**Wheeled pipe inspection crawler with live cameras**

**Who and why**
- A rental firm sends crawlers to drain contractors, who need to see inside pipes that nobody can enter.
- Customers drag them over benching, bump them into joints and lift them by whatever comes to hand.

**Use**
- Pipes of 300 to 900 mm, with cameras fitted.
- At most 400 mm long and 9 kg, to go down a manhole and turn into the pipe.
- At least 0.2 m/s; 35 N of pull on wet concrete (grip 0.6).

**Seeing**
- Live views ahead and behind. The forward view stays level, and within 10 mm of the pipe's axis in 300 to 400 mm pipes.
- Camera height set from the surface, over at least 65 mm.
- Light: 1,000 lm ahead, 500 lm behind.
- Carries the firm's action camera on a 1/4-20 tripod thread, plus 0.5 kg of extras. With its hinge, the cased camera weighs 0.17 kg, stands 77 mm above the thread's shoulder and is 68 mm wide across its case.

**Must work with**
- The firm's surface box and 100 m tether: 48 V, 5 A, 1.5 mm² power cores, Ethernet, six-pin M16 plug.
- Two strain wires, 250 N each.
- 512 Hz surface locators.
- 85 W in normal running.

**Hard use**
- IP68 at 5 m of water; the housing holds a pressure difference of 0.8 bar.
- 400 N on any one wheel, when set down hard.
- A blow to the camera support, or lifting by it, must not break what moves it.
- Wheels and outside camera leads can be changed without opening the main electronics housing.

**Volume**
- 200 a year.

**Design reasoning**

**1. What a 300 mm pipe leaves**

I take a track of 180 and tyres 36 wide, 216 over all. With 6 mm shoulders they stand on the wall of a 300 mm pipe so that its axis is √(144² − 102²) + 6 = 108 mm above the wheels' lowest points, and its crown 258 mm. Everything must fit under that with the cameras lowered.

The wheels are 90 mm. That leaves 22 mm under hull and gear cases on a flat floor.

**2. Two motors and two gear trains**

Four motors would be the direct way to drive four wheels. Each is 98 mm long, and the front bay has only 79 mm, filled by electronics. The hull would grow by about 100 mm and the crawler would pass 400 mm. A chain to the front axle needs a tensioner inside a sealed case.

So each side has one 28 mm gearmotor lying lengthwise. An 18:27 bevel pair turns the rear axle, and seven equal spur gears (module 1, 31 teeth) carry the drive forward. Six steps of 31 mm give a wheelbase of 186, close to the track, which suits steering by speed difference. The odd number of gears turns both wheels the same way.

- Need: in a 300 mm pipe the tyres press at 45°, so each side bears 8 kg × 9.81 / 2 × 1.41 = 55 N. At grip 0.6 that asks 55 × 0.6 × 0.045 = 1.5 N m.
- Have: 1.5 N m × 1.5 = 2.25 N m, about 2 N m after losses, and 4 N m at peak.
- Speed: 80 rpm / 1.5 = 53 rpm, or 0.25 m/s.
- Teeth at peak: 4,000 / 15.5 = 258 N, about 100 MPa in 42CrMo4.

Each bevel pinion runs in two bearings of its own, so the gearbox sees torque only. The near bearing takes about 740 N at peak, against a static rating near 1,040 N.

**3. Axles for hard landings**

Each 12 mm axle of stainless 420 runs in two 6001 bearings, 18 mm apart. With 400 N at the tyre's outer edge, 48 mm outside the outer bearing, the axle sees 19 N m there, 113 MPa, and no more than 125 MPa at its key seats, against a yield of some 345 MPa even when annealed. The outer bearing takes 400 × 66 / 18 = 1,470 N of its 2,360 N static rating.

Two O-rings and a lip seal run on a hardened land. A V-ring on the wheel keeps grit away from them.

**4. Raising the camera and keeping it level**

A single arm would tip the view through its whole swing. A telescopic column with the 65 mm of stroke asked for, on a lid 91 mm up and under 85 mm of post and camera, reaches 241 mm when shut, and 263 mm with a 22 mm camera head between them, before it has any overlap. At the camera's corners the pipe leaves 253 mm.

A parallelogram folds forward instead. Its 110 mm links swing from 16 to 76° and raise the platform by 110 × (0.970 − 0.276) = 76 mm. Lowered, the driving camera's axis is at 108 mm, on the axis of a 300 mm pipe. The action camera's top is at 204 mm, and its corners clear the wall by nearly 50 mm. The lower stop leaves 1.3 mm between cross bar and lid.

- Need: about 1.1 kg with extras, at 106 mm, is 1.1 N m. Two 10 N gas springs give back 0.4 N m at the bottom.
- Have: a 1.2 N m worm gearmotor through 19:38 gears, 2.2 N m after losses. The worm holds the lift without power.

**5. A lift that gives way**

Customers will lift the crawler by its rails, so a friction clutch on the front shaft slips at 4 N m. The worm then sees 2 N m of the 2.4 N m that it bears for a moment, so each clutch must be checked to slip below 4.8 N m. Toe and heel on the front links land on the gear cases before the gas springs reach their ends, with about 2 mm left each way. An angle sensor on the rear shaft reads the true height after a slip.

**6. One dry housing**

The hull is milled from 6061 and anodised. A casting would still need every seat and sealing face machined, and its pores closed.

The lid has an O-ring and 14 M3 screws. At 0.8 bar it lifts with 0.08 × 76 × 272 = 1,650 N, 118 N a screw. The thinnest floor, 3 mm over a span of up to 72 mm, sees at most 35 MPa.

Dry air at 0.6 bar keeps the inside above the water's pressure at 5 m. A relief valve opens at 0.8 bar.

**7. Power, light and leads**

With every drive at peak and all lamps lit, I estimate 148 W, or 3.8 A. The tether's 2.3 Ω loses 9 V, which leaves 39 V for a converter that accepts 36 V. A floor 11 mm thick cools converter and computer.

Two lamps look ahead, and one lamp and a camera look back from the tower that covers the lift motor. A 512 Hz sonde stands on the lid.

Two leads loop from the camera head to M12 sockets on the lid. They are 250 mm long where the lowest lift takes 230. Their inner plugs lie behind a cap in the head's back, so a lead changes without touching the camera. The lid's own leads end in one plug that mates as the lid closes.

**Making 200 a year**

- Hull, lid, gear cases, mounts, tower, head, rails: milled 6061.
- Axles, lift shafts, pins: turned stainless, with running surfaces ground on the shafts.
- Gears: turned and hobbed 42CrMo4.
- Links and keel: laser-cut stainless 304, then machined.
- Tyres: natural rubber, moulded with four tread segments and bonded to turned rims.
- Shaft bushes: turned acetal, which parts the stainless shafts from the aluminium.
- Gear guard and lead hood: PA12 sintered from powder, since both are thin and carry little.
- Bought: gearmotors, bevel pairs, clutch, bearings, seals, gas springs, converter, computer, cameras, connectors, sonde.

**Assembly and service**

1. Fit keel, axles, crown gears, then the gear cases with their idlers, outer bearings and seal carriers.
2. Lower the motor mount and slide its forks onto dowels, which set the bevel mesh. Fit guard and tether socket.
3. Pass the lift shafts through clutch and sensor. Add their O-rings and bushes, then the lift motor.
4. Fit lamps, converter, computer and control board. Close the lid.
5. Add the links, which keep the shaft bushes in, and test for leaks. Then add platform with head, gas springs, wheels and action camera.

A wheel comes off with one M4 screw. A wheel motor is slow to reach: platform, gas springs, rear wheels, links, lid, control board, lead hood, lift motor, lift shafts and gear guard come out first. Before any link or the lid comes off, the air must be let out through the filling valve in the nose: at 0.6 bar it still pushes the lid up with 0.06 × 76 × 272 = 1,240 N.

**Check against the brief**

- 300 to 900 mm pipes: met. Above about 420 mm the driving camera looks from below the axis.
- Length: met, 349 mm with the lift lowered, 356 mm with the action camera also tilted right forward.
- Mass: 7 to 8 kg by estimate; to be weighed.
- Speed: met, 0.25 m/s.
- Pull: 41 to 47 N at grip 0.6; to be tested.
- Live views, level and near the axis: level and height met, axis height 108 to 185 mm against the 108 to 171 mm needed; live pictures hang on the Ethernet link below.
- Height range: met, 76 mm.
- Light: about 1,400 lm ahead and 700 behind by estimate; to be tested.
- Tripod thread and 0.5 kg of extras: met. The action camera's tilt is set by hand.
- Surface box, tether and locator: met by the bought sockets, converter and sonde, except that 100 m is the usual limit for Ethernet on copper; that link is to be tested, and if it fails the firm must say which slower modes its box allows. The sonde's range so close to an aluminium lid is to be measured.
- 85 W: motors 48, lift 5, lamps 17 and electronics 6, over 0.9, make about 85 W. There is no margin; to be measured, and the lamps dimmed toward 1,000 and 500 lm if it runs over.
- Strain wires: 250 N straight back is about 12 MPa in an M6 eye's thread and 250 × 8 / π / 12.3 = 52 MPa in its ring, against some 205 MPa yield for 316; met.
- IP68 and 0.8 bar: to be tested, the camera head separately.
- 400 N on a wheel: axle and bearings hold by calculation; drop test to come.
- Blows and lifting: to be tested. The lowered head stands 26 mm ahead of the bumper, unguarded, and a frontal push needs some 150 N before the clutch slips. Fully raised, a frontal blow goes straight into the stops. Both stay open: the head needs a guard, which isn't in the model yet, and links and heels must be worked out for a blow that the firm has still to define.
- Wheels and leads: met.
- 200 a year: the processes suit it; not costed.

Two more points are unsettled. The wheels have no brake, so holding on a slope rests on gearbox friction; its back-driving torque must be obtained, and if it is too low, motors with brakes chosen and room made for them, since only 7 mm is free behind the present ones. Weight and gas springs also balance somewhere in mid-travel, where the lift's backlash can show; if the view shakes, the springs must be left out, since the motor can lift the 1.1 N m alone.

design.py (build123d, millimetres) builds the pieces and their assembly, and ends with product, the parts list, where each made piece names the folder of its shop programs. Its other words: bodies: what moves as one, the first standing still; joins: how the copies of a body hold; joints: a tree, each at 0 in the pose drawn; stops: copies that meet at the end of a range; loops: pins that close a linkage; couples: gears, screws, belts and cables; rolls: how it runs on the floor; cables: drawn only; order: each copy with the way it comes from, and how far; show: about six seconds of the product at work; along: threaded on before the wire is fixed; carries: the load of its use; yearly: how many are made in a year; spec: the ratings, loads, sizes and flows of such a product; drives: what moves each axis; tools: tool points with their payload; tolerances: datums, sizes and fits that matter, by piece. Part 1 of 3:

FILE: design.py
"""Four-wheel pipe inspection crawler with a parallelogram camera lift. Its front is -y."""

import math

from build123d import *


# ---------------------------------------------------------------- standard sizes
PITCH = {3: 0.5, 4: 0.7, 5: 0.8, 6: 1}
CLEARANCE = {3: 3.4, 4: 4.5, 5: 5.5}
SOCKET = {3: 2.5, 4: 3, 5: 4}  # across flats, in a cap screw
THREAD_DEPTH = {3: 6.5, 4: 8, 6: 11.5}  # of a blind hole
LEAD_IN = 0.3
CORD, CORD_ROOM, CORD_GROOVE = 1.5, 1.15, 2.1  # O-rings, squeezed by a quarter
BEARING_D, BEARING_W = 28, 8  # 6001
THIN_BORE, THIN_D, THIN_W, THIN_SHOULDER_D, THIN_LIP_D = 12, 21, 5, 14.5, 18.5  # 6801, and the shoulders for its rings
KEYS = {12: (4, 2.5, 7.8), 10: (3, 1.8, 6.4), 6: (2, 1.2, 4)}  # DIN 6885, by shaft: width, depth in the shaft, axis to the hub's groove

# ---------------------------------------------------------------- wheels
WHEEL_D, TYRE_W, TRACK = 90, 36, 180
TRAIN_MODULE, TRAIN_TEETH, IDLERS = 1, 31, 5  # on each side a row of equal spur gears, packed with grease, takes the drive to the front axle
TRAIN_STEP = TRAIN_MODULE * TRAIN_TEETH
WHEELBASE = (IDLERS + 1) * TRAIN_STEP
AXLE_Y, AXLE_Z = WHEELBASE / 2, WHEEL_D / 2
LUGS, GROOVE_W, GROOVE_SLANT, TYRE_SHOULDER = 20, 4, 36, 6
TREAD_DEPTH, GROOVE_DRAFT = 3, 28  # the grooves draw from four mould segments
RIM_D, RIM_SEAT_W, RIM_FLANGE_D, RIM_W = 56, 30, 60, 33
RIM_DISH_D, HUB_D, HUB_L, HUB_WALL, HUB_RELIEF, WEB_Z = 48, 22, 15, 4, 2.5, -2
V_SEAT_D, V_SEAT_L, V_RING_D, V_RING_W = 19, 3.5, 25, 4.5  # a V-ring VA-18 on the hub keeps grit from the lip seal

# ---------------------------------------------------------------- hull
HULL_W, HULL_BOTTOM, HULL_TOP = 92, 22, 86
HULL_L = 292
SIDE, END = HULL_W / 2, HULL_L / 2
TUNNEL_W, BELLY_Z, HULL_CORNER = 70, 27, 3
ROOM_W, ROOM_L, POCKET_R = 72, 268, 9
LEDGE_Z, LEDGE_X = 62, 33  # ledges along both walls carry the motors
MOTOR_BAY_W, CROWN_BAY_L, FLOOR_Z = 60, 36, 30
SHELF_W, SHELF_Z, SHELF_END = 56, 38, -55  # thick floor that cools the electronics
BEARING_RELIEF_D, BEARING_RELIEF = 24, 10.5
LID_T, LID_EDGE = 5, 1
LID_TOP = HULL_TOP + LID_T
LID_CORD, LID_GROOVE_W, LID_GROOVE_DEPTH, LID_SEAL_OUT = 2, 2.7, 1.5, 2.2
LID_SCREW_X, LID_SCREW_PITCH, END_SCREW_Y = 42, 56, 140
LID_SCREWS = [(s * LID_SCREW_X, (k - 2.5) * LID_SCREW_PITCH) for s in (-1, 1) for k in range(6)] + [(0, -END_SCREW_Y), (0, END_SCREW_Y)]
LID_DOWELS, LID_DOWEL_PLAY = [(s * 42.5, 56) for s in (-1, 1)], 0.05  # they enter the lid 1.5 before its plug enters the socket
KEEL_W, KEEL_T = 30, 5
KEEL_SCREWS = [(x, y) for x in (-8, 8) for y in (-END_SCREW_Y, END_SCREW_Y)]
BUMPER_W, BUMPER_H, BUMPER_T, BUMPER_Z, BUMPER_EDGE, BUMPER_SCREW_X = 124, 18, 8, 41, 1.5, 26
VALVE_Z, VALVE_CAP_D, PORT_D = 46, 16, 10  # ports are M10 x 1
VALVE_WELL_D, VALVE_WELL = 20, 5.5  # room for a tyre chuck of up to 18, and for a socket spanner
VALVE_STEM_D, VALVE_PITCH, VALVE_STEM = 7.7, 0.794, (3.5, 10)  # tyre valve 8V1, ISO 4570
SONDE_AT, RELIEF_AT = (0, -68), (20, -68)
SONDE_COIL_D, SONDE_COIL_L, SONDE_PEG, SONDE_PEG_D, PEG_DEPTH = 11, 36, 30, 3, 2.5  # a peg in the lid keeps the coil along the pipe
HEAD_SOCKETS, HEAD_SOCKET_D, HEAD_PLUG_TOP = [(-24, 120), (24, 120)], 12, 40  # M12 connectors, IEC 61076-2-101
STUD_L, STUD_PLAY, STUD_SEAL = 12, 0.2, 3.8  # whatever passes a wall stands on an O-ring in a recess; sonde and M12 sockets have a nut inside
TETHER_Z, TETHER_D, EYE_X = 64, 16, 38  # M16 x 1.5 socket and two strain eyes in the tail

# ---------------------------------------------------------------- axles and gear cases, measured out from the hull's side
AXLE_D, AXLE_END, COLLAR_D, COLLAR_W = 12, 52, 15.5, 1.5
WHEEL_SEAT_D, SEAL_RAMP = 10, (34, 37)  # the seals pass clear over the wheel's key seat, and ride up a cone
CROWN_SEAT_D, CROWN_SHOULDER, CROWN_SEAT_L = 10, -11, 12.5
AXLE_KEY, WHEEL_KEY, CROWN_KEY = (5.8, 8), (43.5, 12), (-17, 10)  # middle and length
GEAR_W, BACKLASH, AXLE_GEAR_HUB_D, AXLE_GEAR_L, IDLER_LIP = 7, 0.08, 17, 8.5, 1
IDLER_SEAT_D, IDLER_SEAT_BAND = THIN_D - 0.015, [-0.013, 0.008]  # 21 N7, for an outer ring that turns under its load
IDLERS_Y = [k * TRAIN_STEP - AXLE_Y for k in range(1, IDLERS + 1)]
POST_SHOULDER = COLLAR_W + GEAR_W - IDLER_LIP
TRAIN_TURN = 90 - 8 * 360 / TRAIN_TEETH  # a tooth points to the front, and the key nearly up
CASE_H, CASE_T, CASE_BOSS, EAR_Y, EAR_R = 45, 14, 20, 120, 5.5
CASE_ROOM_D, CASE_ROOM_DEPTH, CASE_SEAL_H = 34.2, 10.5, 38.3
CASE_SCREWS_Y, CASE_DOWELS = [-EAR_Y, *IDLERS_Y, EAR_Y], [(14, s * 1.5 * TRAIN_STEP) for s in (-1, 1)]
DOWEL_DEPTH, DOWEL_PRESS, DOWEL_PLAY, FORK_W = 6.5, 0.02, 0.02, 3.05
CARRIER_FLANGE, CARRIER_SPIGOT, CARRIER_NOSE_D, CARRIER_L, CARRIER_PCD = 5, 1.9, 28, 16, 36
LIP_SEAL_SEAT, ROTARY_GROOVE_D = 8, 14.65  # O-rings that run on the axle are squeezed by 12 %
SEAL_LAND = (CASE_BOSS - 0.5, CASE_BOSS + CARRIER_L)  # the axles are hardened here
CARRIER_RINGS, LIP_SEAL_D, LIP_SEAL_W, CARRIER_SEAL_D, SCREW_SEAL_D = (1.5, 5.5), 22, 7, 31.8, 8.5

# ---------------------------------------------------------------- wheel drives
MOTOR_D, MOTOR_L, MOTOR_X = 28, 98, 15
MOTOR_PILOT_D, MOTOR_PCD, MOTOR_SHAFT_D, MOTOR_SHAFT_L, MOTOR_KEY = 16, 22, 6, 16, (9.5, 12)
BEVEL_MODULE, PINION_TEETH, CROWN_TEETH, BEVEL_FACE = 1, 18, 27, 5
PINION_TOE, PINION_BACK, PINION_SCREW, CROWN_SCREW, PINION_KEY = 7, 20, 17.5, 15.5, (-13.7, 12)  # from the cones' apex
PINION_COLLAR, PINION_SOCKET_L, PINION_RELIEF = (26.5, 33.5), 14, 3  # the collar lies between the pinion shaft's bearings
MOUNT_T, MOUNT_LIP, PLATE_T = PINION_COLLAR[1] + THIN_W - PINION_BACK, 1.4, 4
MOUNT_BACK = AXLE_Y - PINION_BACK
MOUNT_FRONT = MOUNT_BACK - MOUNT_T
MOTOR_FACE_Y = MOUNT_FRONT - PLATE_T
MOUNT_FLANGE_T, MOUNT_FLANGE_L, MOUNT_SCREW_Y, MOUNT_DOWEL_Y = 4, 25, 62, 70
PLATE_SCREWS, PLATE_DOWELS = [(0, 34.5), (0, 57)], [(-26, 58), (26, 58)]  # x and z

# ---------------------------------------------------------------- lift
LINK_L, LINK_T, LINK_FOOT_R, LINK_TOP_R = 110, 4, 8, 7
STOP_PAD, HEEL_T, TOE_END, HEEL_END = (8, 18), 6, 26, 6  # toe and heel of a link
BUSH_FLANGE, SIDE_PLAY = 1, 0.1
LINK_X = SIDE + BUSH_FLANGE + SIDE_PLAY
LIFT_ANGLE = 49
LIFT_LOW, LIFT_HIGH = 16, 76
SHAFT_Z, SHAFT_SPAN = 76, 100  # the front shaft lies at the middle of the hull's length
SHAFT_D, SHAFT_SQUARE, SQUARE_R, SHAFT_RINGS, SHAFT_KEY = 10, 8, 2, (39, 43), (17, 12)
SHAFT_END = LINK_X + LINK_T - 0.2  # the washer bears on the link
BUSH_D, BUSH_L, BUSH_FLANGE_D, BUSH_RINGS, BUSH_CORD, BUSH_PLAY = 14, 10, 16.5, (-7, -3), 1, 0.05
PIVOT_D, STRUT_PIN_D, PIN_HEAD_H, PIN_BUSH_D = 6, 4, 3, 8
PIVOT_PIN, STRUT_PIN = (PIVOT_D, 5.2, 4, 7), (STRUT_PIN_D, 6.7, 3, 4)  # diameter and length of shoulder and of thread
PIN_RELIEF, PIN_SOCKET = {3: 1, 4: 1.2}, {3: 1.8, 4: 2.4}  # by thread
LIFT_MODULE, LIFT_PINION_TEETH, LIFT_GEAR_TEETH, MESH_ANGLE, GEAR_X = 0.8, 19, 38, 14, 10.5
CLUTCH_D, CLUTCH_SLEEVE_D, CLUTCH_BOSS_D, CLUTCH_FLAT, CLUTCH_L, CLUTCH_SCREW = 23, 16, 15, 7.3, 21, 18.5
CLUTCH_FLANGE, LINING_T, CLUTCH_PLATE_T, CLUTCH_SPRING_H, CLUTCH_NUT_H = 2, 1, 1.5, 1.5, 4.5
CLUTCH_PLATE_Z = GEAR_W + LINING_T
CLUTCH_NUT_Z = CLUTCH_PLATE_Z + CLUTCH_PLATE_T + CLUTCH_SPRING_H
LID_RELIEF, LID_RELIEF_AT, LID_RELIEF_DEPTH = (19, 40), (21.5, 10), 2  # over the clutch and the pinion's bearing
GEAR_CENTRES = LIFT_MODULE * (LIFT_PINION_TEETH + LIFT_GEAR_TEETH) / 2
WORM_AT = (GEAR_CENTRES * math.cos(math.radians(MESH_ANGLE)), SHAFT_Z + GEAR_CENTRES * math.sin(math.radians(MESH_ANGLE)))
WORM_FACE_X, WORM_PILOT_D, WORM_SCREWS = 6, 10, [(up, across) for up in (-9, 24) for across in (-11, 11)]
WORM_SHAFT_D, WORM_SEAT, WORM_KEY = 8, GEAR_X - WORM_FACE_X, 12  # the key bears 83 MPa when the clutch slips
LIFT_PINION_L, LIFT_PINION_HUB_D, LIFT_PINION_PLAY = 13, 11, 0.2
LUG_X, LUG_T, LUG_W, LUG_TOP, LUG_BUSH_D = GEAR_X + LIFT_PINION_L + LIFT_PINION_PLAY, 5, 12, 87, 8  # bears the tip of the lift motor's shaft
STAND_T, STAND_FOOT_T, STAND_Y, STAND_FOOT_Y, STAND_TOP = 4, 4, (6.5, 38), 16, 111
STAND_SCREWS_Y, STAND_DOWEL_Y, SENSOR_SCREW_Y = (25, 34), 19, 67
STRUT_X, STRUT_ARM, STRUT_FOOT, STRUT_EYE_T = LINK_X + 8.5, 45, (-136, 66), 4
STRUT_D, STRUT_ROD_D, STRUT_SHUT, STRUT_STROKE, STRUT_TUBE = 8, 3, 93, 45, (10, 78)
BRACKET_W, BRACKET_T, BRACKET_Z, BRACKET_SCREWS_Z, BRACKET_SLOT, BRACKET_SLOT_Z = 20, 14, (25, 73), (34, 49), 4.4, 58
TOWER_W, TOWER_H, TOWER_CORNER = 46, 71, 4
TOWER_L, TOWER_Y = 86, 14
TOWER_ROOM_W, TOWER_ROOM_L, TOWER_ROOF, TOWER_SEAL_IN, LID_OPENING_R = 38, 62, 4, 2, 6
TOWER_SCREWS = [(x, y) for x in (-10, 10) for y in (-35.5, 35.5)]
TOWER_LAMP_Z, TOWER_CAMERA_Z = 18, 53  # in its rear face
ANTENNA_AT, ANTENNA_D, ANTENNA_PITCH = (3, -12), 6.35, 25.4 / 36  # SMA, 1/4-36
ANTENNA_FLAT, ANTENNA_HOLE_D, ANTENNA_HOLE_FLAT, ANTENNA_SEAL_D = 2.7, 6.6, 2.85, 6.5  # a flat on its stud sets its heading

# ---------------------------------------------------------------- platform, measured from its front pivots
RAIL_W, RAIL_H, BAR_L, BAR_Y, RAIL_SCREW_PITCH = 10, 16, 18, -17, 9
SADDLE_W, SADDLE_Z, HEAD_SCREW_X = 34, -14, 8
BAR_SCREW_X = 19  # two screws close the threads for extra lamps
HEAD_W, HEAD_H, HEAD_Y, HEAD_Z, HEAD_EDGE = 24, 22, (-70, 14), 2, 1
HEAD_TOP = HEAD_Z + HEAD_H / 2
HEAD_THREAD_D, HEAD_THREAD_L, HEAD_CORE_L, HEAD_BEZEL_THREAD = 18, 6, 7.5, (-1.5, -5.5)  # M18 x 1
HEAD_SEAT, HEAD_GLASS_D, HEAD_GLASS_T, HEAD_WASHER_T, HEAD_WAY_D, HEAD_WAY_Z = 11, 16, 2, 0.5, 8, -1.5
HEAD_PILOT_D = HEAD_GLASS_D + 0.1  # centres O-ring and glass
HEAD_BEZEL_D, HEAD_BEZEL_T = 22, 4
MODULE_D, MODULE_L = 12, 14  # wired cameras
HEAD_ROOM_D, HEAD_ROOM_L, HEAD_ROOM_Z, HEAD_CAP_D, HEAD_CAP_THREAD = 11, 29, -2, 12, 7  # room for the leads' plugs, behind a cap M12 x 1
COUPLER_D, COUPLER_L, COUPLER_X, COUPLER_Y, SLEEVE_GRIP = 4.5, 8, 2.4, -14.5, 0.3
ELBOW_RISE, ELBOW_REACH = 8.5, 12
ELBOW_D, ELBOW_SPIGOT, ELBOW_FLANGE, ELBOW_SCREWS = 6, 4, 3.5, [(0, -7.5), (0, 7.5)]  # two screws set an elbow's heading
TOP_ELBOW_Y, SIDE_ELBOW_Y = 4, -1
POST_Y, POST_H, POST_D, POST_NECK_D = -23, 8, 22, 15
SPIGOT_D, SPIGOT_L, SPIGOT_GROOVE_D, POST_SCREW_Z = 10, 7, 8.6, -3.5
COLLAR_ROOM_D, COLLAR_ROOM, POST_THREAD_L, POST_STUD_L = 10.5, 2, 10.5, 7  # the tripod stud sits in the post by M6
TRIPOD_D, TRIPOD_PITCH, TRIPOD_L, TRIPOD_SOCKET = 6.35, 1.27, 4.5, 5.5  # 1/4-20 UNC, with the lengths of ISO 1222
HINGE_H, FINGER_T, FINGER_D, HINGE_NUT_H, THUMBSCREW_L = 19, 3, 15, 4.7, 21  # action camera mount
CAGE_X, CAGE_Y, CAGE_Z, LENS_AT, DISPLAY_AT = (-33, 35), (-14, 12), (9, 54), (18, 33), (-12, 33)
CAMERA_SIZE, CAMERA_AT, LATCH_L, LATCH_X = (59, 21, 41), (2.5, -1, 31.5), 42, 6

# ---------------------------------------------------------------- windows and electronics
LAMP_X, LAMP_Z, BEZEL_D, BEZEL_T, BEZEL_PCD, WINDOW_D = 25, 68, 34, 3, 28, 17
GLASS_D, GLASS_T, LAMP_DEPTH, LAMP_BOARD_D, LAMP_BOARD_T, LAMP_WIRE_D = 22, 3, 10, 16.5, 0.8, 6
LED_PCD, OPTIC_H = 9.6, 4.8
GLASS_DEPTH = GLASS_T + 2 * CORD_ROOM
BOARD_W, BOARD_L, BOARD_T, BOARD_CORNER, BOARD_Y, SPACER_H = 71, 86, 1.6, 6, -87, 3
BOARD_HOLES = [(x, y) for x in (-31.5, 31.5) for y in (-35, 35)]
SOCKETS = {"24 V in": (0, 34.5), "left motor": (-16, 37), "right motor": (16, 37), "lift motor": (-30.5, 20), "computer": (-30, -14), "lift angle": (30.5, 17),
           "left lamp": (-14, -37), "right lamp": (14, -37), "lid": (-30.5, 2.5)}  # on the board
LOW_LANE_Z, HOOD_LANE_Z, HIGH_LANE_Z = 68.2, 66.8, 83.5  # cables run over the motors' mounts, under the front lift shaft, and over the board
GUARD_T, GUARD_END, GUARD_SCREWS = 1.5, 110.5, [(s * LEDGE_X, 116.5) for s in (-1, 1)]  # a guard shuts the bevels in
COMB_AT, COMB_PITCH, COMB_TURN, COMB_SEATS = (-7, 105, 66), 24, 36, {4: -2.3, 3: 2.7}  # on it two combs hold the tether's leads; seats by diameter
HOOD_W, HOOD_Y, HOOD_Z, HOOD_T, HOOD_SCREWS = 20, (-8, 5.5), (59.5, 69), 1.2, [(-LEDGE_X, y) for y in (-12, -20)]  # a hood keeps the leads from the front lift shaft
CONVERTER_X, COMPUTER_X, MODULES_Y, MODULE_H, MODULE_SCREW_PITCH = -15.5, 12, -90, 11, 50
MODULE_SOCKET = (8, 8, 6)
CONVERTER_SOCKETS = {"48 V": (-5, 12), "24 V": (5, 12)}
COMPUTER_SOCKETS = {"5 V": (10, 24), "antenna": (10, 11), "cameras": (10, -1), "Ethernet": (10, -13)}
LID_PLUG_Y, LID_PLUG_SIZE, LID_PLUG_NOSE, LID_PLUG_Z, LID_PLUG_FLANGE = 60, (24, 12), (20, 8), (71, 77), 1  # mates as the lid comes down
LID_PLUG_ROOM = 1.5  # left under its nose and under its shoulder when the lid is down
LID_SOCKET_SCREWS, LID_SOCKET_FLANGE = [(-7, 69.5), (7, 69.5)], 2
CLIPS, CLIP_LANE_Z = [(-24, -35), (-24, 25), (-5, 84), (5, 84)], 84  # hold the leads under the lid
WALL_CLIPS = [(-12, 66.6), (10, 66.6), (48, 72)]  # y and z; they hold the angle sensor's lead on the right wall

X, Y, Z = Vector(1, 0, 0), Vector(0, 1, 0), Vector(0, 0, 1)
SIDES = (-1, 1)
UP, DOWN = (Align.CENTER, Align.CENTER, Align.MIN), (Align.CENTER, Align.CENTER, Align.MAX)


# ================================================================ features
def polar(r, degrees):
    return Vector(r * math.cos(math.radians(degrees)), r * math.sin(math.radians(degrees)))


def facing(point, way=Z, x_dir=None):
    """A place whose z points along way; its x points up where it can."""
    return Location(Plane(point, x_dir or (X if abs(way.Z) > 0.9 else Z), way))


def on(points, way=Z):
    return Locations(*[facing(p, way) for p in points])


def circle_of(count, pcd, start=0, z=0):
    return [Pos(polar(pcd / 2, start + k * 360 / count) + Z * z) for k in range(count)]


def block(x, y, z, mode=Mode.ADD):
    with Locations((x[0], y[0], z[0])):
        Box(x[1] - x[0], y[1] - y[0], z[1] - z[0], align=Align.MIN, mode=mode)


def rounded(width, length, radius, z, centre=(0, 0), mode=Mode.ADD):
    """A pad or pocket with round corners, between two heights."""
    with BuildSketch(Plane.XY.offset(z[0])) as outline:
        with Locations(centre):
            RectangleRounded(width, length, radius)
    extrude(outline.sketch, z[1] - z[0], mode=mode)


def turned(*corners):
    """Revolves an outline about Z. A corner is (diameter, z) or (diameter, z, chamfer)."""
    with BuildSketch(Plane.XZ) as outline:
        Polygon(*[(c[0] / 2, c[1]) for c in corners], align=None)
        for d, z, size in (c for c in corners if len(c) == 3):
            chamfer(outline.vertices().sort_by_distance((d / 2, z, 0))[0], size)
    revolve(outline.sketch, Axis.Z)


def bore(d, depth, lead_in=0):
    Cylinder(d / 2, depth, align=DOWN, mode=Mode.SUBTRACT)
    if lead_in:
        Cone(d / 2, d / 2 + lead_in, lead_in, align=DOWN, mode=Mode.SUBTRACT)


def tapped(d, deeper=0):
    """A blind thread; its core is drilled two pitches further."""
    bore(d, THREAD_DEPTH[d] + deeper)
    bore(d - PITCH[d], THREAD_DEPTH[d] + deeper + 2 * PITCH[d])


def dowel_hole(d):
    """Blind and reamed; the drill goes a little deeper."""
    bore(d, DOWEL_DEPTH)
    bore(round(d - 0.2, 1), DOWEL_DEPTH + 0.7)


def recess(d):
    """For an O-ring of that bore, which the flange of a fitting squeezes."""
    bore(d + STUD_SEAL, CORD_ROOM)


def countersunk(d, depth):
    """For ISO 10642."""
    bore(CLEARANCE[d], depth, (2.24 * d - CLEARANCE[d]) / 2)


def counterbored(d, depth, sunk):
    """For ISO 4762."""
    bore(CLEARANCE[d], depth)
    bore(1.5 * d + 2, sunk)


def hexagon(across, z, mode=Mode.SUBTRACT):
    with BuildSketch(Plane.XY.offset(z[0])) as outline:
        RegularPolygon(across / 2, 6, major_radius=False)
    extrude(outline.sketch, z[1] - z[0], mode=mode)


def key_seat(shaft, middle, length):
    """In a shaft along Z, on its +x side."""
    width, depth, _ = KEYS[shaft]
    with BuildSketch(Plane((shaft / 2 - depth, 0, middle), Z, X)) as seat:
        SlotOverall(length, width)
    extrude(seat.sketch, depth, mode=Mode.SUBTRACT)


def keyway(shaft, z):
    """In a hub along Z, on its +x side."""
    width, _, to = KEYS[shaft]
    block((0, to), (-width / 2, width / 2), z, Mode.SUBTRACT)


def ring_groove(z, root_d, outer_d, width=CORD_GROOVE):
    with BuildSketch(Plane.XY.offset(z - width / 2)) as ring:
        Circle(outer_d / 2)
        Circle(root_d / 2, mode=Mode.SUBTRACT)
    extrude(ring.sketch, width, mode=Mode.SUBTRACT)


def forks(dowels, way, z):
    """Slots that open along y; they slide onto the ledges' dowels, and their ends set the mesh."""
    with BuildSketch(Plane.XY.offset(z[0])) as slots:
        with Locations(*[(x, y + way * FORK_W) for x, y in dowels]):
            SlotCenterToCenter(2 * FORK_W, FORK_W, rotation=90)
    extrude(slots.sketch, z[1] - z[0], mode=Mode.SUBTRACT)


def seal_band(width, length, radius, band):
    """The plan of a groove for a cord seal, about a middle line with round corners."""
    with BuildSketch() as plan:
        RectangleRounded(width + band, length + band, radius + band / 2)
        RectangleRounded(width - band, length - band, radius - band / 2, mode=Mode.SUBTRACT)
    return plan.sketch


def window(lamp):
    """The seat of a glass between two O-rings, the room for a lamp or a camera behind it, and the bezel's threads."""
    wall = (HULL_L - ROOM_L) / 2
    bore(GLASS_D + 0.4, GLASS_DEPTH, LEAD_IN)
    if lamp:
        bore(WINDOW_D, LAMP_DEPTH)
    bore(LAMP_WIRE_D if lamp else MODULE_D + 0.1, wall + 1)
    with Locations(*circle_of(3, BEZEL_PCD, 180)):
        tapped(3)


def tooth_gap(module, teeth, backlash):
    """The gap between two involute teeth of 20 degrees, centred on +x."""
    pitch = module * teeth / 2
    base, root, tip = pitch * math.cos(math.radians(20)), pitch - 1.25 * module, pitch + 1.1 * module

    def flank(r):
        involute = [math.tan(a) - a for a in (math.acos(min(base / r, 1)), math.radians(20))]
        return polar(r, math.degrees(math.pi / 2 / teeth + backlash / 2 / pitch + involute[0] - involute[1]))

    with BuildSketch() as gap:
        with BuildLine():
            Spline(*[flank(r) for r in (root, (root + pitch) / 2, pitch, (pitch + tip) / 2, tip)])
            Polyline(flank(tip), (tip + module, flank(tip).Y), (tip + module, 0))
            Line(flank(root), (flank(root).X, 0))
            mirror(about=Plane.XZ)
        make_face()
    return gap.sketch


def spur_teeth(module, teeth):
    with BuildSketch() as gaps:
        with PolarLocations(0, teeth, start_angle=180 / teeth):
            add(tooth_gap(module, teeth, BACKLASH))
    extrude(gaps.sketch, GEAR_W, dir=Z, mode=Mode.SUBTRACT)


LID_SEAL = (ROOM_W + 2 * LID_SEAL_OUT, ROOM_L + 2 * LID_SEAL_OUT, POCKET_R + LID_SEAL_OUT)
TOWER_SEAL = (TOWER_W - 2 * TOWER_SEAL_IN, TOWER_L - 2 * TOWER_SEAL_IN, TOWER_CORNER)
NOSE_LAMPS = [facing((s * LAMP_X, -END, LAMP_Z), -Y) for s in SIDES]
MODULE_SCREWS = [(x, MODULES_Y + s * MODULE_SCREW_PITCH / 2) for x in (CONVERTER_X, COMPUTER_X) for s in SIDES]
MOUNT_SCREWS, MOUNT_DOWELS = ([(s * LEDGE_X, y) for s in SIDES] for y in (MOUNT_SCREW_Y, MOUNT_DOWEL_Y))
STAND_SCREWS, STAND_DOWELS = ([(s * LEDGE_X, y) for s in SIDES for y in ys] for ys in (STAND_SCREWS_Y, [STAND_DOWEL_Y]))
BOARD_SCREWS = [(x, BOARD_Y + y) for x, y in BOARD_HOLES]
RAIL_SCREWS_Y = [BAR_Y + s * RAIL_SCREW_PITCH / 2 for s in SIDES]
RAIL_X = SIDE - RAIL_W / 2
MOUNT_TOP = LEDGE_Z + MOUNT_FLANGE_T
STUDS = [(PORT_D, [SONDE_AT]), (HEAD_SOCKET_D, HEAD_SOCKETS)]
VALVE = facing((0, VALVE_WELL - END, VALVE_Z), -Y)
COMBS = [Pos(COMB_AT) * Rot(0, 0, -COMB_TURN) * Pos(0, -k * COMB_PITCH) for k in range(2)]
HEAD_PORTS = [facing((0, TOP_ELBOW_Y, HEAD_H / 2), Z, (Y - X).normalized()), facing((HEAD_W / 2, SIDE_ELBOW_Y, 0), X, Y)]
HEAD_BACK = facing((0, HEAD_Y[1], HEAD_ROOM_Z), Y)


# ================================================================ hull and covers
def make_hull():
    with BuildPart() as hull:
        rounded(HULL_W, HULL_L, HULL_CORNER, (HULL_BOTTOM, HULL_TOP))
        block((-TUNNEL_W / 2, TUNNEL_W / 2), (-END, END), (HULL_BOTTOM, BELLY_Z), Mode.SUBTRACT)
        # room above the ledges, electronics shelf, motor bay and crown bay
        rounded(ROOM_W, ROOM_L, POCKET_R, (LEDGE_Z, HULL_TOP), mode=Mode.SUBTRACT)
        rounded(SHELF_W, ROOM_L, POCKET_R, (SHELF_Z, LEDGE_Z), mode=Mode.SUBTRACT)
        rounded(MOTOR_BAY_W, ROOM_L / 2 - SHELF_END, POCKET_R, (FLOOR_Z, LEDGE_Z), (0, (ROOM_L / 2 + SHELF_END) / 2), Mode.SUBTRACT)
        rounded(ROOM_W, CROWN_BAY_L, POCKET_R, (FLOOR_Z, LEDGE_Z), (0, AXLE_Y), Mode.SUBTRACT)
        extrude(Pos(0, 0, HULL_TOP) * seal_band(*LID_SEAL, LID_GROOVE_W), -LID_GROOVE_DEPTH, mode=Mode.SUBTRACT)
        with on([(*p, HULL_TOP) for p in LID_SCREWS] + [(*p, LEDGE_Z) for p in STAND_SCREWS + BOARD_SCREWS + GUARD_SCREWS + HOOD_SCREWS] + [(*p, SHELF_Z) for p in MODULE_SCREWS]):
            tapped(3)
        with on([(*p, LEDGE_Z) for p in MOUNT_SCREWS]):
            tapped(3, deeper=1)
        with on([(*p, LEDGE_Z) for p in MOUNT_DOWELS + STAND_DOWELS] + [(*p, HULL_TOP) for p in LID_DOWELS]):
            dowel_hole(3 - DOWEL_PRESS)
        with on([(*p, BELLY_Z) for p in KEEL_SCREWS], -Z):
            tapped(4)
        for s in SIDES:
            with on([(s * SIDE, y, AXLE_Z) for y in (-AXLE_Y, AXLE_Y)], X * s):
                bore(BEARING_D, BEARING_W, LEAD_IN)
                bore(BEARING_RELIEF_D, BEARING_RELIEF)
            with on([(s * SIDE, y, SHAFT_Z) for y in (0, SHAFT_SPAN)], X * s):
                bore(BUSH_D, BUSH_L + 1, LEAD_IN)
            with on([(s * SIDE, y, AXLE_Z) for y in CASE_SCREWS_Y] + [(s * SIDE, STRUT_FOOT[0], z) for z in BRACKET_SCREWS_Z], X * s):
                tapped(4)
            with on([(s * SIDE, y, AXLE_Z + up) for up, y in CASE_DOWELS], X * s):
                dowel_hole(4 - DOWEL_PRESS)
        # nose
        with Locations(*NOSE_LAMPS):
            window(lamp=True)
        with on([(s * BUMPER_SCREW_X, -END, BUMPER_Z) for s in SIDES], -Y):
            tapped(4)
        with on([(0, -END, VALVE_Z)], -Y):
            bore(VALVE_WELL_D, VALVE_WELL)
            bore(PORT_D, END - ROOM_L / 2 + 1)
        with Locations(VALVE):
            recess(PORT_D)
        # tail
        with on([(0, END, TETHER_Z)], Y):
            bore(TETHER_D, END - ROOM_L / 2 + 1)
            recess(TETHER_D)
        with on([(s * EYE_X, END, AXLE_Z) for s in SIDES], Y):
            tapped(6)
    return hull.part


def make_lid():
    with BuildPart() as lid:
        rounded(HULL_W, HULL_L, HULL_CORNER, (0, LID_T))
        chamfer(lid.edges().group_by(Axis.Z)[-1], LID_EDGE)
        rounded(TOWER_ROOM_W, TOWER_ROOM_L, LID_OPENING_R, (0, LID_T), (0, TOWER_Y), Mode.SUBTRACT)
        extrude(Pos(0, TOWER_Y, LID_T) * seal_band(*TOWER_SEAL, CORD_GROOVE), -CORD_ROOM, mode=Mode.SUBTRACT)
        rounded(*LID_RELIEF, 4, (0, LID_RELIEF_DEPTH), LID_RELIEF_AT, Mode.SUBTRACT)
        for d, points in ((CLEARANCE[3], LID_SCREWS), (CLEARANCE[4], [(x, TOWER_Y + y) for x, y in TOWER_SCREWS]), (PORT_D, [RELIEF_AT])):
            with on([(*p, LID_T) for p in points]):
                bore(d, LID_T)
        for d, points in STUDS:
            with on([(*p, LID_T) for p in points]):
                bore(d + STUD_PLAY, LID_T)
                recess(d)
        with on([(SONDE_AT[0], SONDE_AT[1] + SONDE_PEG, LID_T)]):
            bore(SONDE_PEG_D + STUD_PLAY, PEG_DEPTH)
        with on([(*p, 0) for p in LID_DOWELS], -Z):
            bore(3 + LID_DOWEL_PLAY, LID_T, LEAD_IN)
    return lid.part


def make_gear_case():
    """Its x points up, and z = 0 is the face that seals on the hull. The idlers run on its posts, which the screws draw onto the hull."""
    r = CASE_H / 2
    lean = math.degrees(math.asin((r - EAR_R) / (EAR_Y - AXLE_Y)))
    with BuildPart() as case:
        with BuildSketch():
            with BuildLine():
                Line((r, 0), (r, AXLE_Y))
                flank = CenterArc((0, AXLE_Y), r, 0, lean)
                ear = CenterArc((0, EAR_Y), EAR_R, lean, 90 - lean)
                Line(flank @ 1, ear @ 0)
                mirror(about=Plane.YZ)
                mirror(about=Plane.XZ)
            make_face()
        extrude(amount=CASE_T, dir=Z)
        with Locations((0, -AXLE_Y, CASE_T), (0, AXLE_Y, CASE_T)):
            Cylinder(r, CASE_BOSS - CASE_T, align=UP)
        with BuildSketch() as room:
            with GridLocations(0, TRAIN_STEP, 1, IDLERS + 2):
                Circle(CASE_ROOM_D / 2)
            fillet(room.vertices().filter_by(lambda v: 1 < abs(v.X) < CASE_ROOM_D / 4), 1.5)
        extrude(amount=CASE_ROOM_DEPTH, mode=Mode.SUBTRACT)
        with Locations(*[(0, y) for y in IDLERS_Y]):
            Cone(THIN_BORE / 2 - LEAD_IN, THIN_BORE / 2, LEAD_IN, align=UP)
            with Locations((0, 0, CASE_ROOM_DEPTH)):
                Cylinder(THIN_BORE / 2, CASE_ROOM_DEPTH - LEAD_IN, align=DOWN)
                Cylinder(THIN_SHOULDER_D / 2, CASE_ROOM_DEPTH - POST_SHOULDER, align=DOWN)
        with BuildSketch():
            SlotCenterToCenter(WHEELBASE, CASE_SEAL_H + CORD_GROOVE, rotation=90)
            SlotCenterToCenter(WHEELBASE, CASE_SEAL_H - CORD_GROOVE, rotation=90, mode=Mode.SUBTRACT)
        extrude(amount=CORD_ROOM, mode=Mode.SUBTRACT)
        with on([(0, y, CASE_BOSS) for y in (-AXLE_Y, AXLE_Y)]):
            bore(BEARING_D, CASE_BOSS - CASE_ROOM_DEPTH)
            bore(CARRIER_SEAL_D, CORD_ROOM)
            with Locations(*circle_of(4, CARRIER_PCD, 45)):
                tapped(3)
        with on([(0, y, CASE_T) for y in CASE_SCREWS_Y]):
            counterbored(4, CASE_T, 4)
        with on([(0, y, 0) for y in IDLERS_Y], -Z):
            bore(SCREW_SEAL_D, CORD_ROOM)
        with on([(*p, 0) for p in CASE_DOWELS], -Z):
            dowel_hole(4 + DOWEL_PLAY)
    return case.part


def make_keel():
    """Skid and ballast under the belly. It is bedded in a non-setting compound, so that no water stands between it and the hull."""
    with BuildPart() as keel:
        rounded(KEEL_W, HULL_L, HULL_CORNER, (0, KEEL_T))
        with on([(*p, 0) for p in KEEL_SCREWS], -Z):
            countersunk(4, KEEL_T)
    return keel.part


def make_bumper():
    """Its x points up, and z = 0 lies on the nose."""
    with BuildPart() as bumper:
        rounded(BUMPER_H, BUMPER_W, HULL_CORNER, (0, BUMPER_T))
        with on([(VALVE_Z - BUMPER_Z, 0, BUMPER_T)]):
            bore(VALVE_WELL_D, BUMPER_T)
        chamfer(bumper.edges().group_by(Axis.Z)[-1], BUMPER_EDGE)
        with on([(0, s * BUMPER_SCREW_X, BUMPER_T) for s in SIDES]):
            counterbored(4, BUMPER_T, 4)
    return bumper.part


def make_strut_bracket():
    """Its x is the height above the pin, and z = 0 lies on the hull's side."""
    low, high = (z - STRUT_FOOT[1] for z in BRACKET_Z)
    slot = STRUT_X - SIDE - BRACKET_SLOT / 2
    with BuildPart() as bracket:
        with BuildSketch() as outline:
            with Locations(((low + high) / 2, 0)):
                Rectangle(high - low, BRACKET_W)
            fillet(outline.vertices().group_by(Axis.X)[-1], high)
            fillet(outline.vertices().group_by(Axis.X)[0], HULL_CORNER)
        extrude(amount=BRACKET_T)
        block((BRACKET_SLOT_Z - STRUT_FOOT[1], high), (-BRACKET_W, BRACKET_W), (slot, slot + BRACKET_SLOT), Mode.SUBTRACT)
        with on([(0, 0, BRACKET_T)]):
            bore(STRUT_PIN_D, BRACKET_T - slot)
            bore(3, BRACKET_T)
        with on([(z - STRUT_FOOT[1], 0, BRACKET_T) for z in BRACKET_SCREWS_Z]):
            counterbored(4, BRACKET_T, 4)
    return bracket.part


def make_tower():
    """Covers the lift motor, and carries the rear lamp, the rear camera and the antenna."""
    with BuildPart() as tower:
        rounded(TOWER_W, TOWER_L, TOWER_CORNER, (0, TOWER_H))
        chamfer(tower.edges().group_by(Axis.Z)[-1], LID_EDGE)
        rounded(TOWER_ROOM_W, TOWER_ROOM_L, POCKET_R, (0, TOWER_H - TOWER_ROOF), mode=Mode.SUBTRACT)
        with on([(*p, 0) for p in TOWER_SCREWS], -Z):
            tapped(4)
        for z in (TOWER_LAMP_Z, TOWER_CAMERA_Z):
            with on([(0, TOWER_L / 2, z)], Y):
                window(lamp=z == TOWER_LAMP_Z)
        with BuildSketch(Plane((*ANTENNA_AT, TOWER_H))) as keyed_hole:
            Circle(ANTENNA_HOLE_D / 2)
            split(bisect_by=Plane.YZ.offset(ANTENNA_HOLE_FLAT), keep=Keep.BOTTOM)
            fillet(keyed_hole.vertices().group_by(Axis.X)[-1], 1.5)
        extrude(amount=-TOWER_ROOF, mode=Mode.SUBTRACT)
        with on([(*ANTENNA_AT, TOWER_H)]):
            recess(ANTENNA_SEAL_D)
    return tower.part


def make_window_bezel():
    with BuildPart() as bezel:
        turned((WINDOW_D, 0), (BEZEL_D, 0), (BEZEL_D, BEZEL_T, LEAD_IN), (WINDOW_D, BEZEL_T, 1.5))
        with Locations(*circle_of(3, BEZEL_PCD, 180, BEZEL_T)):
            bore(CLEARANCE[3], BEZEL_T)
    return bezel.part


def make_gear_guard():
    """Roofs the crown bay from ledge to ledge, and shuts it behind with a skirt. The tether's leads snap into its combs, 3 under the rear lift shaft."""
    half, top, comb = ROOM_W / 2 - 0.3, LEDGE_Z + GUARD_T, COMB_AT[2] - LEDGE_Z
    with BuildPart() as guard:
        block((-half, half), (MOUNT_BACK + 0.3, GUARD_END), (LEDGE_Z, top))
        block((0.3 - MOTOR_BAY_W / 2, MOTOR_BAY_W / 2 - 0.3), (GUARD_END - GUARD_T, GUARD_END), (FLOOR_Z + 1, LEDGE_Z))
        for s, (_, y) in zip(SIDES, GUARD_SCREWS):
            rounded(8, 2 * (y + 4 - GUARD_END), 2, (LEDGE_Z, top), (s * (half - 4), GUARD_END))
        with on([(*p, top) for p in GUARD_SCREWS]):
            bore(CLEARANCE[3], GUARD_T)
        with Locations(*COMBS):
            block((-5.6, 5.6), (-2, 2), (-comb, 2))
            for d, x in COMB_SEATS.items():
                block((x - 0.4 * d, x + 0.4 * d), (-2, 2), (0, 2), Mode.SUBTRACT)
                with on([(x, 2, 0)], Y):
                    bore(d + 0.2, 4)
    return guard.part


def make_lead_hood():
    """Slides over the five leads that pass under the front lift shaft."""
    left, (low, roof), foot = 0.2 - ROOM_W / 2, HOOD_Z, LEDGE_Z + GUARD_T
    with BuildPart() as hood:
        block((left, -MOTOR_BAY_W / 2), (HOOD_SCREWS[-1][1] - 4, HOOD_Y[1]), (LEDGE_Z, foot))
        block((left, left + HOOD_T), HOOD_Y, (foot, roof))
        block((left, left + HOOD_W), HOOD_Y, (roof, roof + HOOD_T))
        block((left + HOOD_W - HOOD_T, left + HOOD_W), HOOD_Y, (low, roof))
        with on([(*p, foot) for p in HOOD_SCREWS]):
            bore(CLEARANCE[3], GUARD_T)
    return hood.part


# ================================================================ wheels and their drive
def make_axle(driven):
    """z = 0 is the collar's face on the inner bearing."""
    tip = CROWN_SHOULDER - CROWN_SEAT_L
    inner = [(0, tip), (CROWN_SEAT_D - 0.02, tip, 0.5), (CROWN_SEAT_D - 0.02, CROWN_SHOULDER), (AXLE_D, CROWN_SHOULDER, LEAD_IN)] if driven else [(0, -BEARING_W - 1), (AXLE_D, -BEARING_W - 1, 0.5)]
    with BuildPart() as axle:
        turned(*inner, (AXLE_D, 0), (COLLAR_D, 0), (COLLAR_D, COLLAR_W), (AXLE_D, COLLAR_W), (AXLE_D, SEAL_RAMP[0]),
               (WHEEL_SEAT_D - 0.02, SEAL_RAMP[1]), (WHEEL_SEAT_D - 0.02, AXLE_END, 0.5), (0, AXLE_END))
        key_seat(AXLE_D, *AXLE_KEY)
        key_seat(WHEEL_SEAT_D, *WHEEL_KEY)
        if driven:
            key_seat(CROWN_SEAT_D, *CROWN_KEY)
        with on([(0, 0, AXLE_END)]):
            tapped(4)
    return axle.part


def make_drive_axle():
    return make_axle(driven=True)


def make_idle_axle():
    return make_axle(driven=False)


def make_axle_gear():
    tip, way = TRAIN_MODULE * (TRAIN_TEETH + 2), AXLE_D + 0.02
    with BuildPart() as gear:
        turned((way, 0, LEAD_IN), (tip, 0), (tip, GEAR_W), (AXLE_GEAR_HUB_D, GEAR_W), (AXLE_GEAR_HUB_D, AXLE_GEAR_L, 0.5), (way, AXLE_GEAR_L, LEAD_IN))
        spur_teeth(TRAIN_MODULE, TRAIN_TEETH)
        keyway(AXLE_D, (0, AXLE_GEAR_L))
    return gear.part


def make_idler_gear():
    """Its bearing is pressed in against the lip, and has C3 clearance, of which the press takes up a part."""
    tip, seat = TRAIN_MODULE * (TRAIN_TEETH + 2), IDLER_SEAT_D
    with BuildPart() as gear:
        turned((seat, 0, LEAD_IN), (tip, 0), (tip, GEAR_W), (THIN_LIP_D, GEAR_W), (THIN_LIP_D, GEAR_W - IDLER_LIP), (seat, GEAR_W - IDLER_LIP))
        spur_teeth(TRAIN_MODULE, TRAIN_TEETH)
    return gear.part


def make_seal_carrier():
    """Its spigot holds the outer bearing; two O-rings and a lip seal run on the axle's hardened land, and the wheel's V-ring on its nose. Grease fills the rooms between them."""
    way, seat = AXLE_D + 0.2, LIP_SEAL_SEAT
    with BuildPart() as carrier:
        turned((BEARING_RELIEF_D, -CARRIER_SPIGOT), (BEARING_D - 0.04, -CARRIER_SPIGOT, LEAD_IN), (BEARING_D - 0.04, 0), (CASE_H, 0), (CASE_H, CARRIER_FLANGE, 0.5),
               (CARRIER_NOSE_D, CARRIER_FLANGE), (CARRIER_NOSE_D, CARRIER_L, 0.5), (LIP_SEAL_D, CARRIER_L, 0.5), (LIP_SEAL_D, seat), (way, seat),
               (way, 0.8 - CARRIER_SPIGOT), (BEARING_RELIEF_D, 0.8 - CARRIER_SPIGOT))
        for z in CARRIER_RINGS:
            ring_groove(z, AXLE_D, ROTARY_GROOVE_D)
        with Locations(*circle_of(4, CARRIER_PCD, 45, CARRIER_FLANGE)):
            bore(CLEARANCE[3], CARRIER_FLANGE)
    return carrier.part


def make_rim():
    """z = 0 is the floor of its bore, which the wheel screw clamps on the axle's end."""
    middle = TRACK / 2 - SIDE - AXLE_END
    inner, outer, way, relief = middle - RIM_W / 2, middle + RIM_W / 2, WHEEL_SEAT_D + 0.02, 2 * KEYS[WHEEL_SEAT_D][2] + 1
    with BuildPart() as rim:
        turned((CLEARANCE[4], 0), (relief, 0), (relief, -HUB_RELIEF), (way, -HUB_RELIEF), (way, -HUB_L, 0.5), (RIM_DISH_D, -HUB_L), (RIM_DISH_D, inner, 0.5),
               (RIM_FLANGE_D, inner, 0.5), (RIM_FLANGE_D, middle - RIM_SEAT_W / 2), (RIM_D, middle - RIM_SEAT_W / 2),
               (RIM_D, middle + RIM_SEAT_W / 2), (RIM_FLANGE_D, middle + RIM_SEAT_W / 2), (RIM_FLANGE_D, outer, 0.5),
               (RIM_DISH_D, outer), (RIM_DISH_D - 12, HUB_WALL), (CLEARANCE[4], HUB_WALL))
        ring_groove((WEB_Z - HUB_L) / 2, HUB_D, RIM_DISH_D, HUB_L + WEB_Z)
        ring_groove(V_SEAT_L / 2 - HUB_L, V_SEAT_D, RIM_DISH_D, V_SEAT_L)
        keyway(WHEEL_SEAT_D, (-HUB_L, -HUB_RELIEF))
    return rim.part


def make_tyre():
    """Solid rubber with two staggered rows of chevron grooves."""
    r, half, slant = WHEEL_D / 2, TYRE_W / 2, math.tan(math.radians(GROOVE_SLANT))
    with BuildPart() as tyre:
        with BuildSketch(Plane.XZ) as section:
            side = [(RIM_D / 2, RIM_SEAT_W / 2), (RIM_FLANGE_D / 2 + 0.5, RIM_SEAT_W / 2), (RIM_FLANGE_D / 2 + 4, half), (r, half)]
            Polygon(*[(x, -z) for x, z in side], *side[::-1], align=None)
            fillet(section.vertices().group_by(Axis.X)[-1], TYRE_SHOULDER)
        revolve(axis=Axis.Z)
        for s in SIDES:
            with BuildSketch(Plane.YZ.offset(r - TREAD_DEPTH)) as floor:
                ends = [(slant * (z - half / 2), s * z) for z in (1, half + 1)]
                Polygon(*[(y + w * GROOVE_W / 2, z) for (y, z), w in zip([*ends, *ends[::-1]], (s, s, -s, -s))], align=None)
            groove = extrude(floor.sketch, TREAD_DEPTH + 1, dir=X, taper=-GROOVE_DRAFT, mode=Mode.PRIVATE)
            with PolarLocations(0, LUGS, start_angle=s * 90 / LUGS):
                add(groove, mode=Mode.SUBTRACT)
    return tyre.part


def make_motor_mount():
    """Hangs from both ledges, and holds the bearings of both pinion shafts."""
    with BuildPart() as mount:
        rounded(ROOM_W - 0.4, MOUNT_FLANGE_L, 1, (LEDGE_Z, MOUNT_TOP), (0, MOUNT_BACK - MOUNT_FLANGE_L / 2))
        block((0.1 - MOTOR_BAY_W / 2, MOTOR_BAY_W / 2 - 0.1), (MOUNT_FRONT, MOUNT_BACK), (FLOOR_Z + 1, LEDGE_Z))
        forks(MOUNT_DOWELS, 1, (LEDGE_Z, MOUNT_TOP))
        with on([(s * MOTOR_X, MOUNT_FRONT, AXLE_Z) for s in SIDES], -Y):
            bore(THIN_D, MOUNT_T - MOUNT_LIP, LEAD_IN)
            bore(THIN_LIP_D, MOUNT_T)
        with on([(x, MOUNT_FRONT, z) for x, z in PLATE_SCREWS], -Y):
            tapped(3, deeper=1)
        with on([(x, MOUNT_FRONT, z) for x, z in PLATE_DOWELS], -Y):
            dowel_hole(3 - DOWEL_PRESS)
        with on([(*p, MOUNT_TOP) for p in MOUNT_SCREWS]):
            bore(CLEARANCE[3], MOUNT_FLANGE_T)
        with on([(*p, MOUNT_TOP) for p in [(SHAFT_KEY[0], SENSOR_SCREW_Y), *LID_SOCKET_SCREWS]]):
            tapped(3, deeper=1)
    return mount.part

def make_motor_plate():
    """Holds the two gearmotors by their faces, and takes the bevels' thrust from the bearings' outer rings."""
    with BuildPart() as plate:
        block((0.2 - MOTOR_BAY_W / 2, MOTOR_BAY_W / 2 - 0.2), (MOTOR_FACE_Y, MOUNT_FRONT), (FLOOR_Z + 1, LEDGE_Z - 0.5))
        with on([(s * MOTOR_X, MOTOR_FACE_Y, AXLE_Z) for s in SIDES], -Y):
            bore(MOTOR_PILOT_D + 0.04, 2.2, LEAD_IN)
            bore(THIN_BORE, PLATE_T)
        with on([(s * MOTOR_X, MOUNT_FRONT, AXLE_Z) for s in SIDES], Y):
            bore(THIN_LIP_D, 0.5)
            with Locations(*circle_of(4, MOTOR_PCD, 45)):
                countersunk(3, PLATE_T)
        for d, points in ((CLEARANCE[3], PLATE_SCREWS), (3 + DOWEL_PLAY, PLATE_DOWELS)):
            with on([(x, MOUNT_FRONT, z) for x, z in points], Y):
                bore(d, PLATE_T)
    return plate.part


def make_pinion_shaft():
    """z = 0 is the bevels' apex. It runs in two bearings of its own, so that the motor's keyed shaft in its socket brings torque only."""
    (near, far), end = PINION_COLLAR, PINION_BACK + MOUNT_T
    seat, socket, floor, relief = MOTOR_SHAFT_D - 0.01, MOTOR_SHAFT_D + 0.05, PINION_SOCKET_L - end, 2 * KEYS[MOTOR_SHAFT_D][2] + 0.6
    with BuildPart() as shaft:
        turned((0, -PINION_TOE), (seat, -PINION_TOE, LEAD_IN), (seat, -PINION_BACK), (THIN_BORE, -PINION_BACK, LEAD_IN), (THIN_BORE, -near), (THIN_SHOULDER_D, -near),
               (THIN_SHOULDER_D, -far), (THIN_BORE, -far), (THIN_BORE, -end, LEAD_IN), (socket, -end, LEAD_IN), (socket, floor - PINION_RELIEF),
               (relief, floor - PINION_RELIEF), (relief, floor), (0, floor))
        key_seat(MOTOR_SHAFT_D, *PINION_KEY)
        keyway(MOTOR_SHAFT_D, (-end, floor - PINION_RELIEF))
    return shaft.part


# ================================================================ lift
def make_lift_shaft():
    with BuildPart() as shaft:
        turned((0, -LINK_X), (SHAFT_D - 0.04, -LINK_X), (SHAFT_D - 0.04, LINK_X), (0, LINK_X))
        rounded(SHAFT_SQUARE - 0.03, SHAFT_SQUARE - 0.03, SQUARE_R, (-SHAFT_END, SHAFT_END))
        key_seat(SHAFT_D, *SHAFT_KEY)
        for s in SIDES:
            for z in SHAFT_RINGS:
                ring_groove(s * z, SHAFT_D - 2 * 1.25, SHAFT_D + 1)
            with on([(0, 0, s * SHAFT_END)], Z * s):
                tapped(4)
    return shaft.part


def make_shaft_bush():
    """Plastic, so that it makes no cell with the hull. Two O-rings seal it there and keep it from turning; the link keeps it in, and without the link it pulls out."""
    way = SHAFT_D + BUSH_PLAY
    with BuildPart() as bush:
        turned((way, -BUSH_L, 0.5), (BUSH_D - 0.04, -BUSH_L, 0.5), (BUSH_D - 0.04, 0), (BUSH_FLANGE_D, 0), (BUSH_FLANGE_D, BUSH_FLANGE), (way, BUSH_FLANGE, LEAD_IN))
        for z in BUSH_RINGS:
            ring_groove(z, BUSH_D - 1.5 * BUSH_CORD, BUSH_D, 1.4 * BUSH_CORD)
    return bush.part


def make_lift_gear():
    """Its web lies between the linings of the clutch, which slips at 4 N m when the lift is struck, or lifted by hand; the worm then sees 2 N m of the 2.4 that it bears."""
    tip, way, web = LIFT_MODULE * (LIFT_GEAR_TEETH + 2), CLUTCH_SLEEVE_D + 0.04, CLUTCH_FLANGE + LINING_T
    with BuildPart() as gear:
        turned((CLUTCH_D + 1, 0), (tip, 0), (tip, GEAR_W), (way, GEAR_W), (way, web, LEAD_IN), (CLUTCH_D + 1, web))
        spur_teeth(LIFT_MODULE, LIFT_GEAR_TEETH)
    return gear.part


def make_lift_pinion():
    """Its hub makes room for a long key. It lies between the shaft's shoulder and the stand's lug."""
    tip, way = LIFT_MODULE * (LIFT_PINION_TEETH + 2), MOTOR_SHAFT_D + 0.02
    with BuildPart() as pinion:
        turned((way, 0, LEAD_IN), (tip, 0), (tip, GEAR_W), (LIFT_PINION_HUB_D, GEAR_W), (LIFT_PINION_HUB_D, LIFT_PINION_L, LEAD_IN), (way, LIFT_PINION_L, LEAD_IN))
        spur_teeth(LIFT_MODULE, LIFT_PINION_TEETH)
        keyway(MOTOR_SHAFT_D, (0, LIFT_PINION_L))
    return pinion.part


def make_lift_motor_stand():
    """Its foot bridges the hull from ledge to ledge. The lug is in line with the motor's pilot, so that the pinion runs between two bearings."""
    face, foot_top = WORM_FACE_X + STAND_T, LEDGE_Z + STAND_FOOT_T
    with BuildPart() as stand:
        block((WORM_FACE_X, face), STAND_Y, (foot_top, STAND_TOP))
        block((0.2 - ROOM_W / 2, ROOM_W / 2 - 0.2), (STAND_FOOT_Y, STAND_Y[1]), (LEDGE_Z, foot_top))
        block((LUG_X, LUG_X + LUG_T), (WORM_AT[0] - LUG_W / 2, WORM_AT[0] + LUG_W / 2), (foot_top, LUG_TOP))
        with on([(LUG_X + LUG_T, *WORM_AT)], X):
            bore(LUG_BUSH_D, LUG_T, LEAD_IN)
        with on([(face, *WORM_AT)], X):
            bore(WORM_PILOT_D + 0.04, STAND_T)
            with Locations(*WORM_SCREWS):
                countersunk(3, STAND_T)
        with on([(*p, foot_top) for p in STAND_SCREWS]):
            bore(CLEARANCE[3], STAND_FOOT_T)
        forks(STAND_DOWELS, -1, (LEDGE_Z, foot_top))
    return stand.part


def make_lift_link():
    """One link serves all four places; the front ones take a gas spring in the tapped hole. Its +y is its underside.
    The toe lands flat on the gear case at the lowest lift, and the heel at the highest."""
    drop = SHAFT_Z - AXLE_Z - CASE_H / 2
    toe, heel = ([polar(drop, 90 + angle) + polar(way * along, angle) for along in STOP_PAD] for angle, way in ((LIFT_LOW, 1), (LIFT_HIGH, -1)))
    top = [Vector(LINK_L, s * LINK_TOP_R) for s in SIDES]
    foot = [Vector(TOE_END, LINK_FOOT_R), *toe[::-1], polar(drop, 90 + (LIFT_LOW + LIFT_HIGH) / 2), *heel, heel[1] - polar(HEEL_T, 90 + LIFT_HIGH), Vector(HEEL_END, -LINK_FOOT_R)]
    with BuildPart() as link:
        with BuildSketch():
            with BuildLine():
                FilletPolyline(top[1], *foot, top[0], radius=2.5)
                ThreePointArc(top[0], (LINK_L + LINK_TOP_R, 0), top[1])
            make_face()
            RectangleRounded(SHAFT_SQUARE, SHAFT_SQUARE, SQUARE_R, mode=Mode.SUBTRACT)
        extrude(amount=LINK_T / 2, both=True)
        for x, d in ((LINK_L, PIN_BUSH_D), (STRUT_ARM, 3)):
            with on([(x, 0, LINK_T / 2)]):
                bore(d, LINK_T)
    return link.part


def make_pin(d, shoulder, m, thread):
    """A shoulder pin; z = 0 is the face that is screwed home."""
    top, head, neck, relief = shoulder + PIN_HEAD_H, d + 4, 0.75 * m, PIN_RELIEF[m]
    with BuildPart() as pin:
        turned((0, -thread), (m, -thread, 0.4), (m, -relief), (neck, -relief), (neck, 0), (d - 0.04, 0, 0.1), (d - 0.04, shoulder), (head, shoulder), (head, top, 0.5), (0, top))
        hexagon(SOCKET[m], (top - PIN_SOCKET[m], top))
        with on([(0, 0, top)]):
            bore(SOCKET[m], PIN_SOCKET[m] + 0.5)
    return pin.part


def make_pivot_pin():
    return make_pin(*PIVOT_PIN)


def make_strut_pin():
    return make_pin(*STRUT_PIN)


def make_rail():
    front = BAR_Y - BAR_L / 2
    with BuildPart() as rail:
        with BuildSketch(Plane.YZ):
            SlotCenterPoint((SHAFT_SPAN / 2, 0), (SHAFT_SPAN, 0), RAIL_H)
            with Locations((front / 2, 0)):
                Rectangle(-front, RAIL_H)
        extrude(amount=RAIL_W / 2, both=True)
        block((-RAIL_W, RAIL_W), (front, front + BAR_L), (-RAIL_H / 2, 0), Mode.SUBTRACT)
        with on([(RAIL_W / 2, y, 0) for y in (0, SHAFT_SPAN)], X):
            bore(4, RAIL_W)
        with on([(0, y, RAIL_H / 2) for y in RAIL_SCREWS_Y]):
            bore(CLEARANCE[3], RAIL_H / 2)
    return rail.part


def make_cross_bar():
    """Lapped under both rails, with a saddle for the head."""
    y, inner = (-BAR_L / 2, BAR_L / 2), SIDE - RAIL_W - 0.03
    with BuildPart() as bar:
        block((-SIDE, SIDE), y, (-RAIL_H / 2, 0))
        block((-inner, inner), y, (0, RAIL_H / 2))
        block((-SADDLE_W / 2, SADDLE_W / 2), y, (SADDLE_Z, 0))
        block((-HEAD_W / 2 - 0.05, HEAD_W / 2 + 0.05), y, (HEAD_Z - HEAD_H / 2, RAIL_H / 2), Mode.SUBTRACT)
        with on([(s * RAIL_X, y - BAR_Y, 0) for s in SIDES for y in RAIL_SCREWS_Y]):
            bore(3, RAIL_H / 2)
        with on([(s * HEAD_SCREW_X, 0, SADDLE_Z) for s in SIDES], -Z):
            countersunk(4, HEAD_Z - HEAD_H / 2 - SADDLE_Z)
        with on([(s * BAR_SCREW_X, 0, RAIL_H / 2) for s in SIDES]):
            tapped(4)
    return bar.part
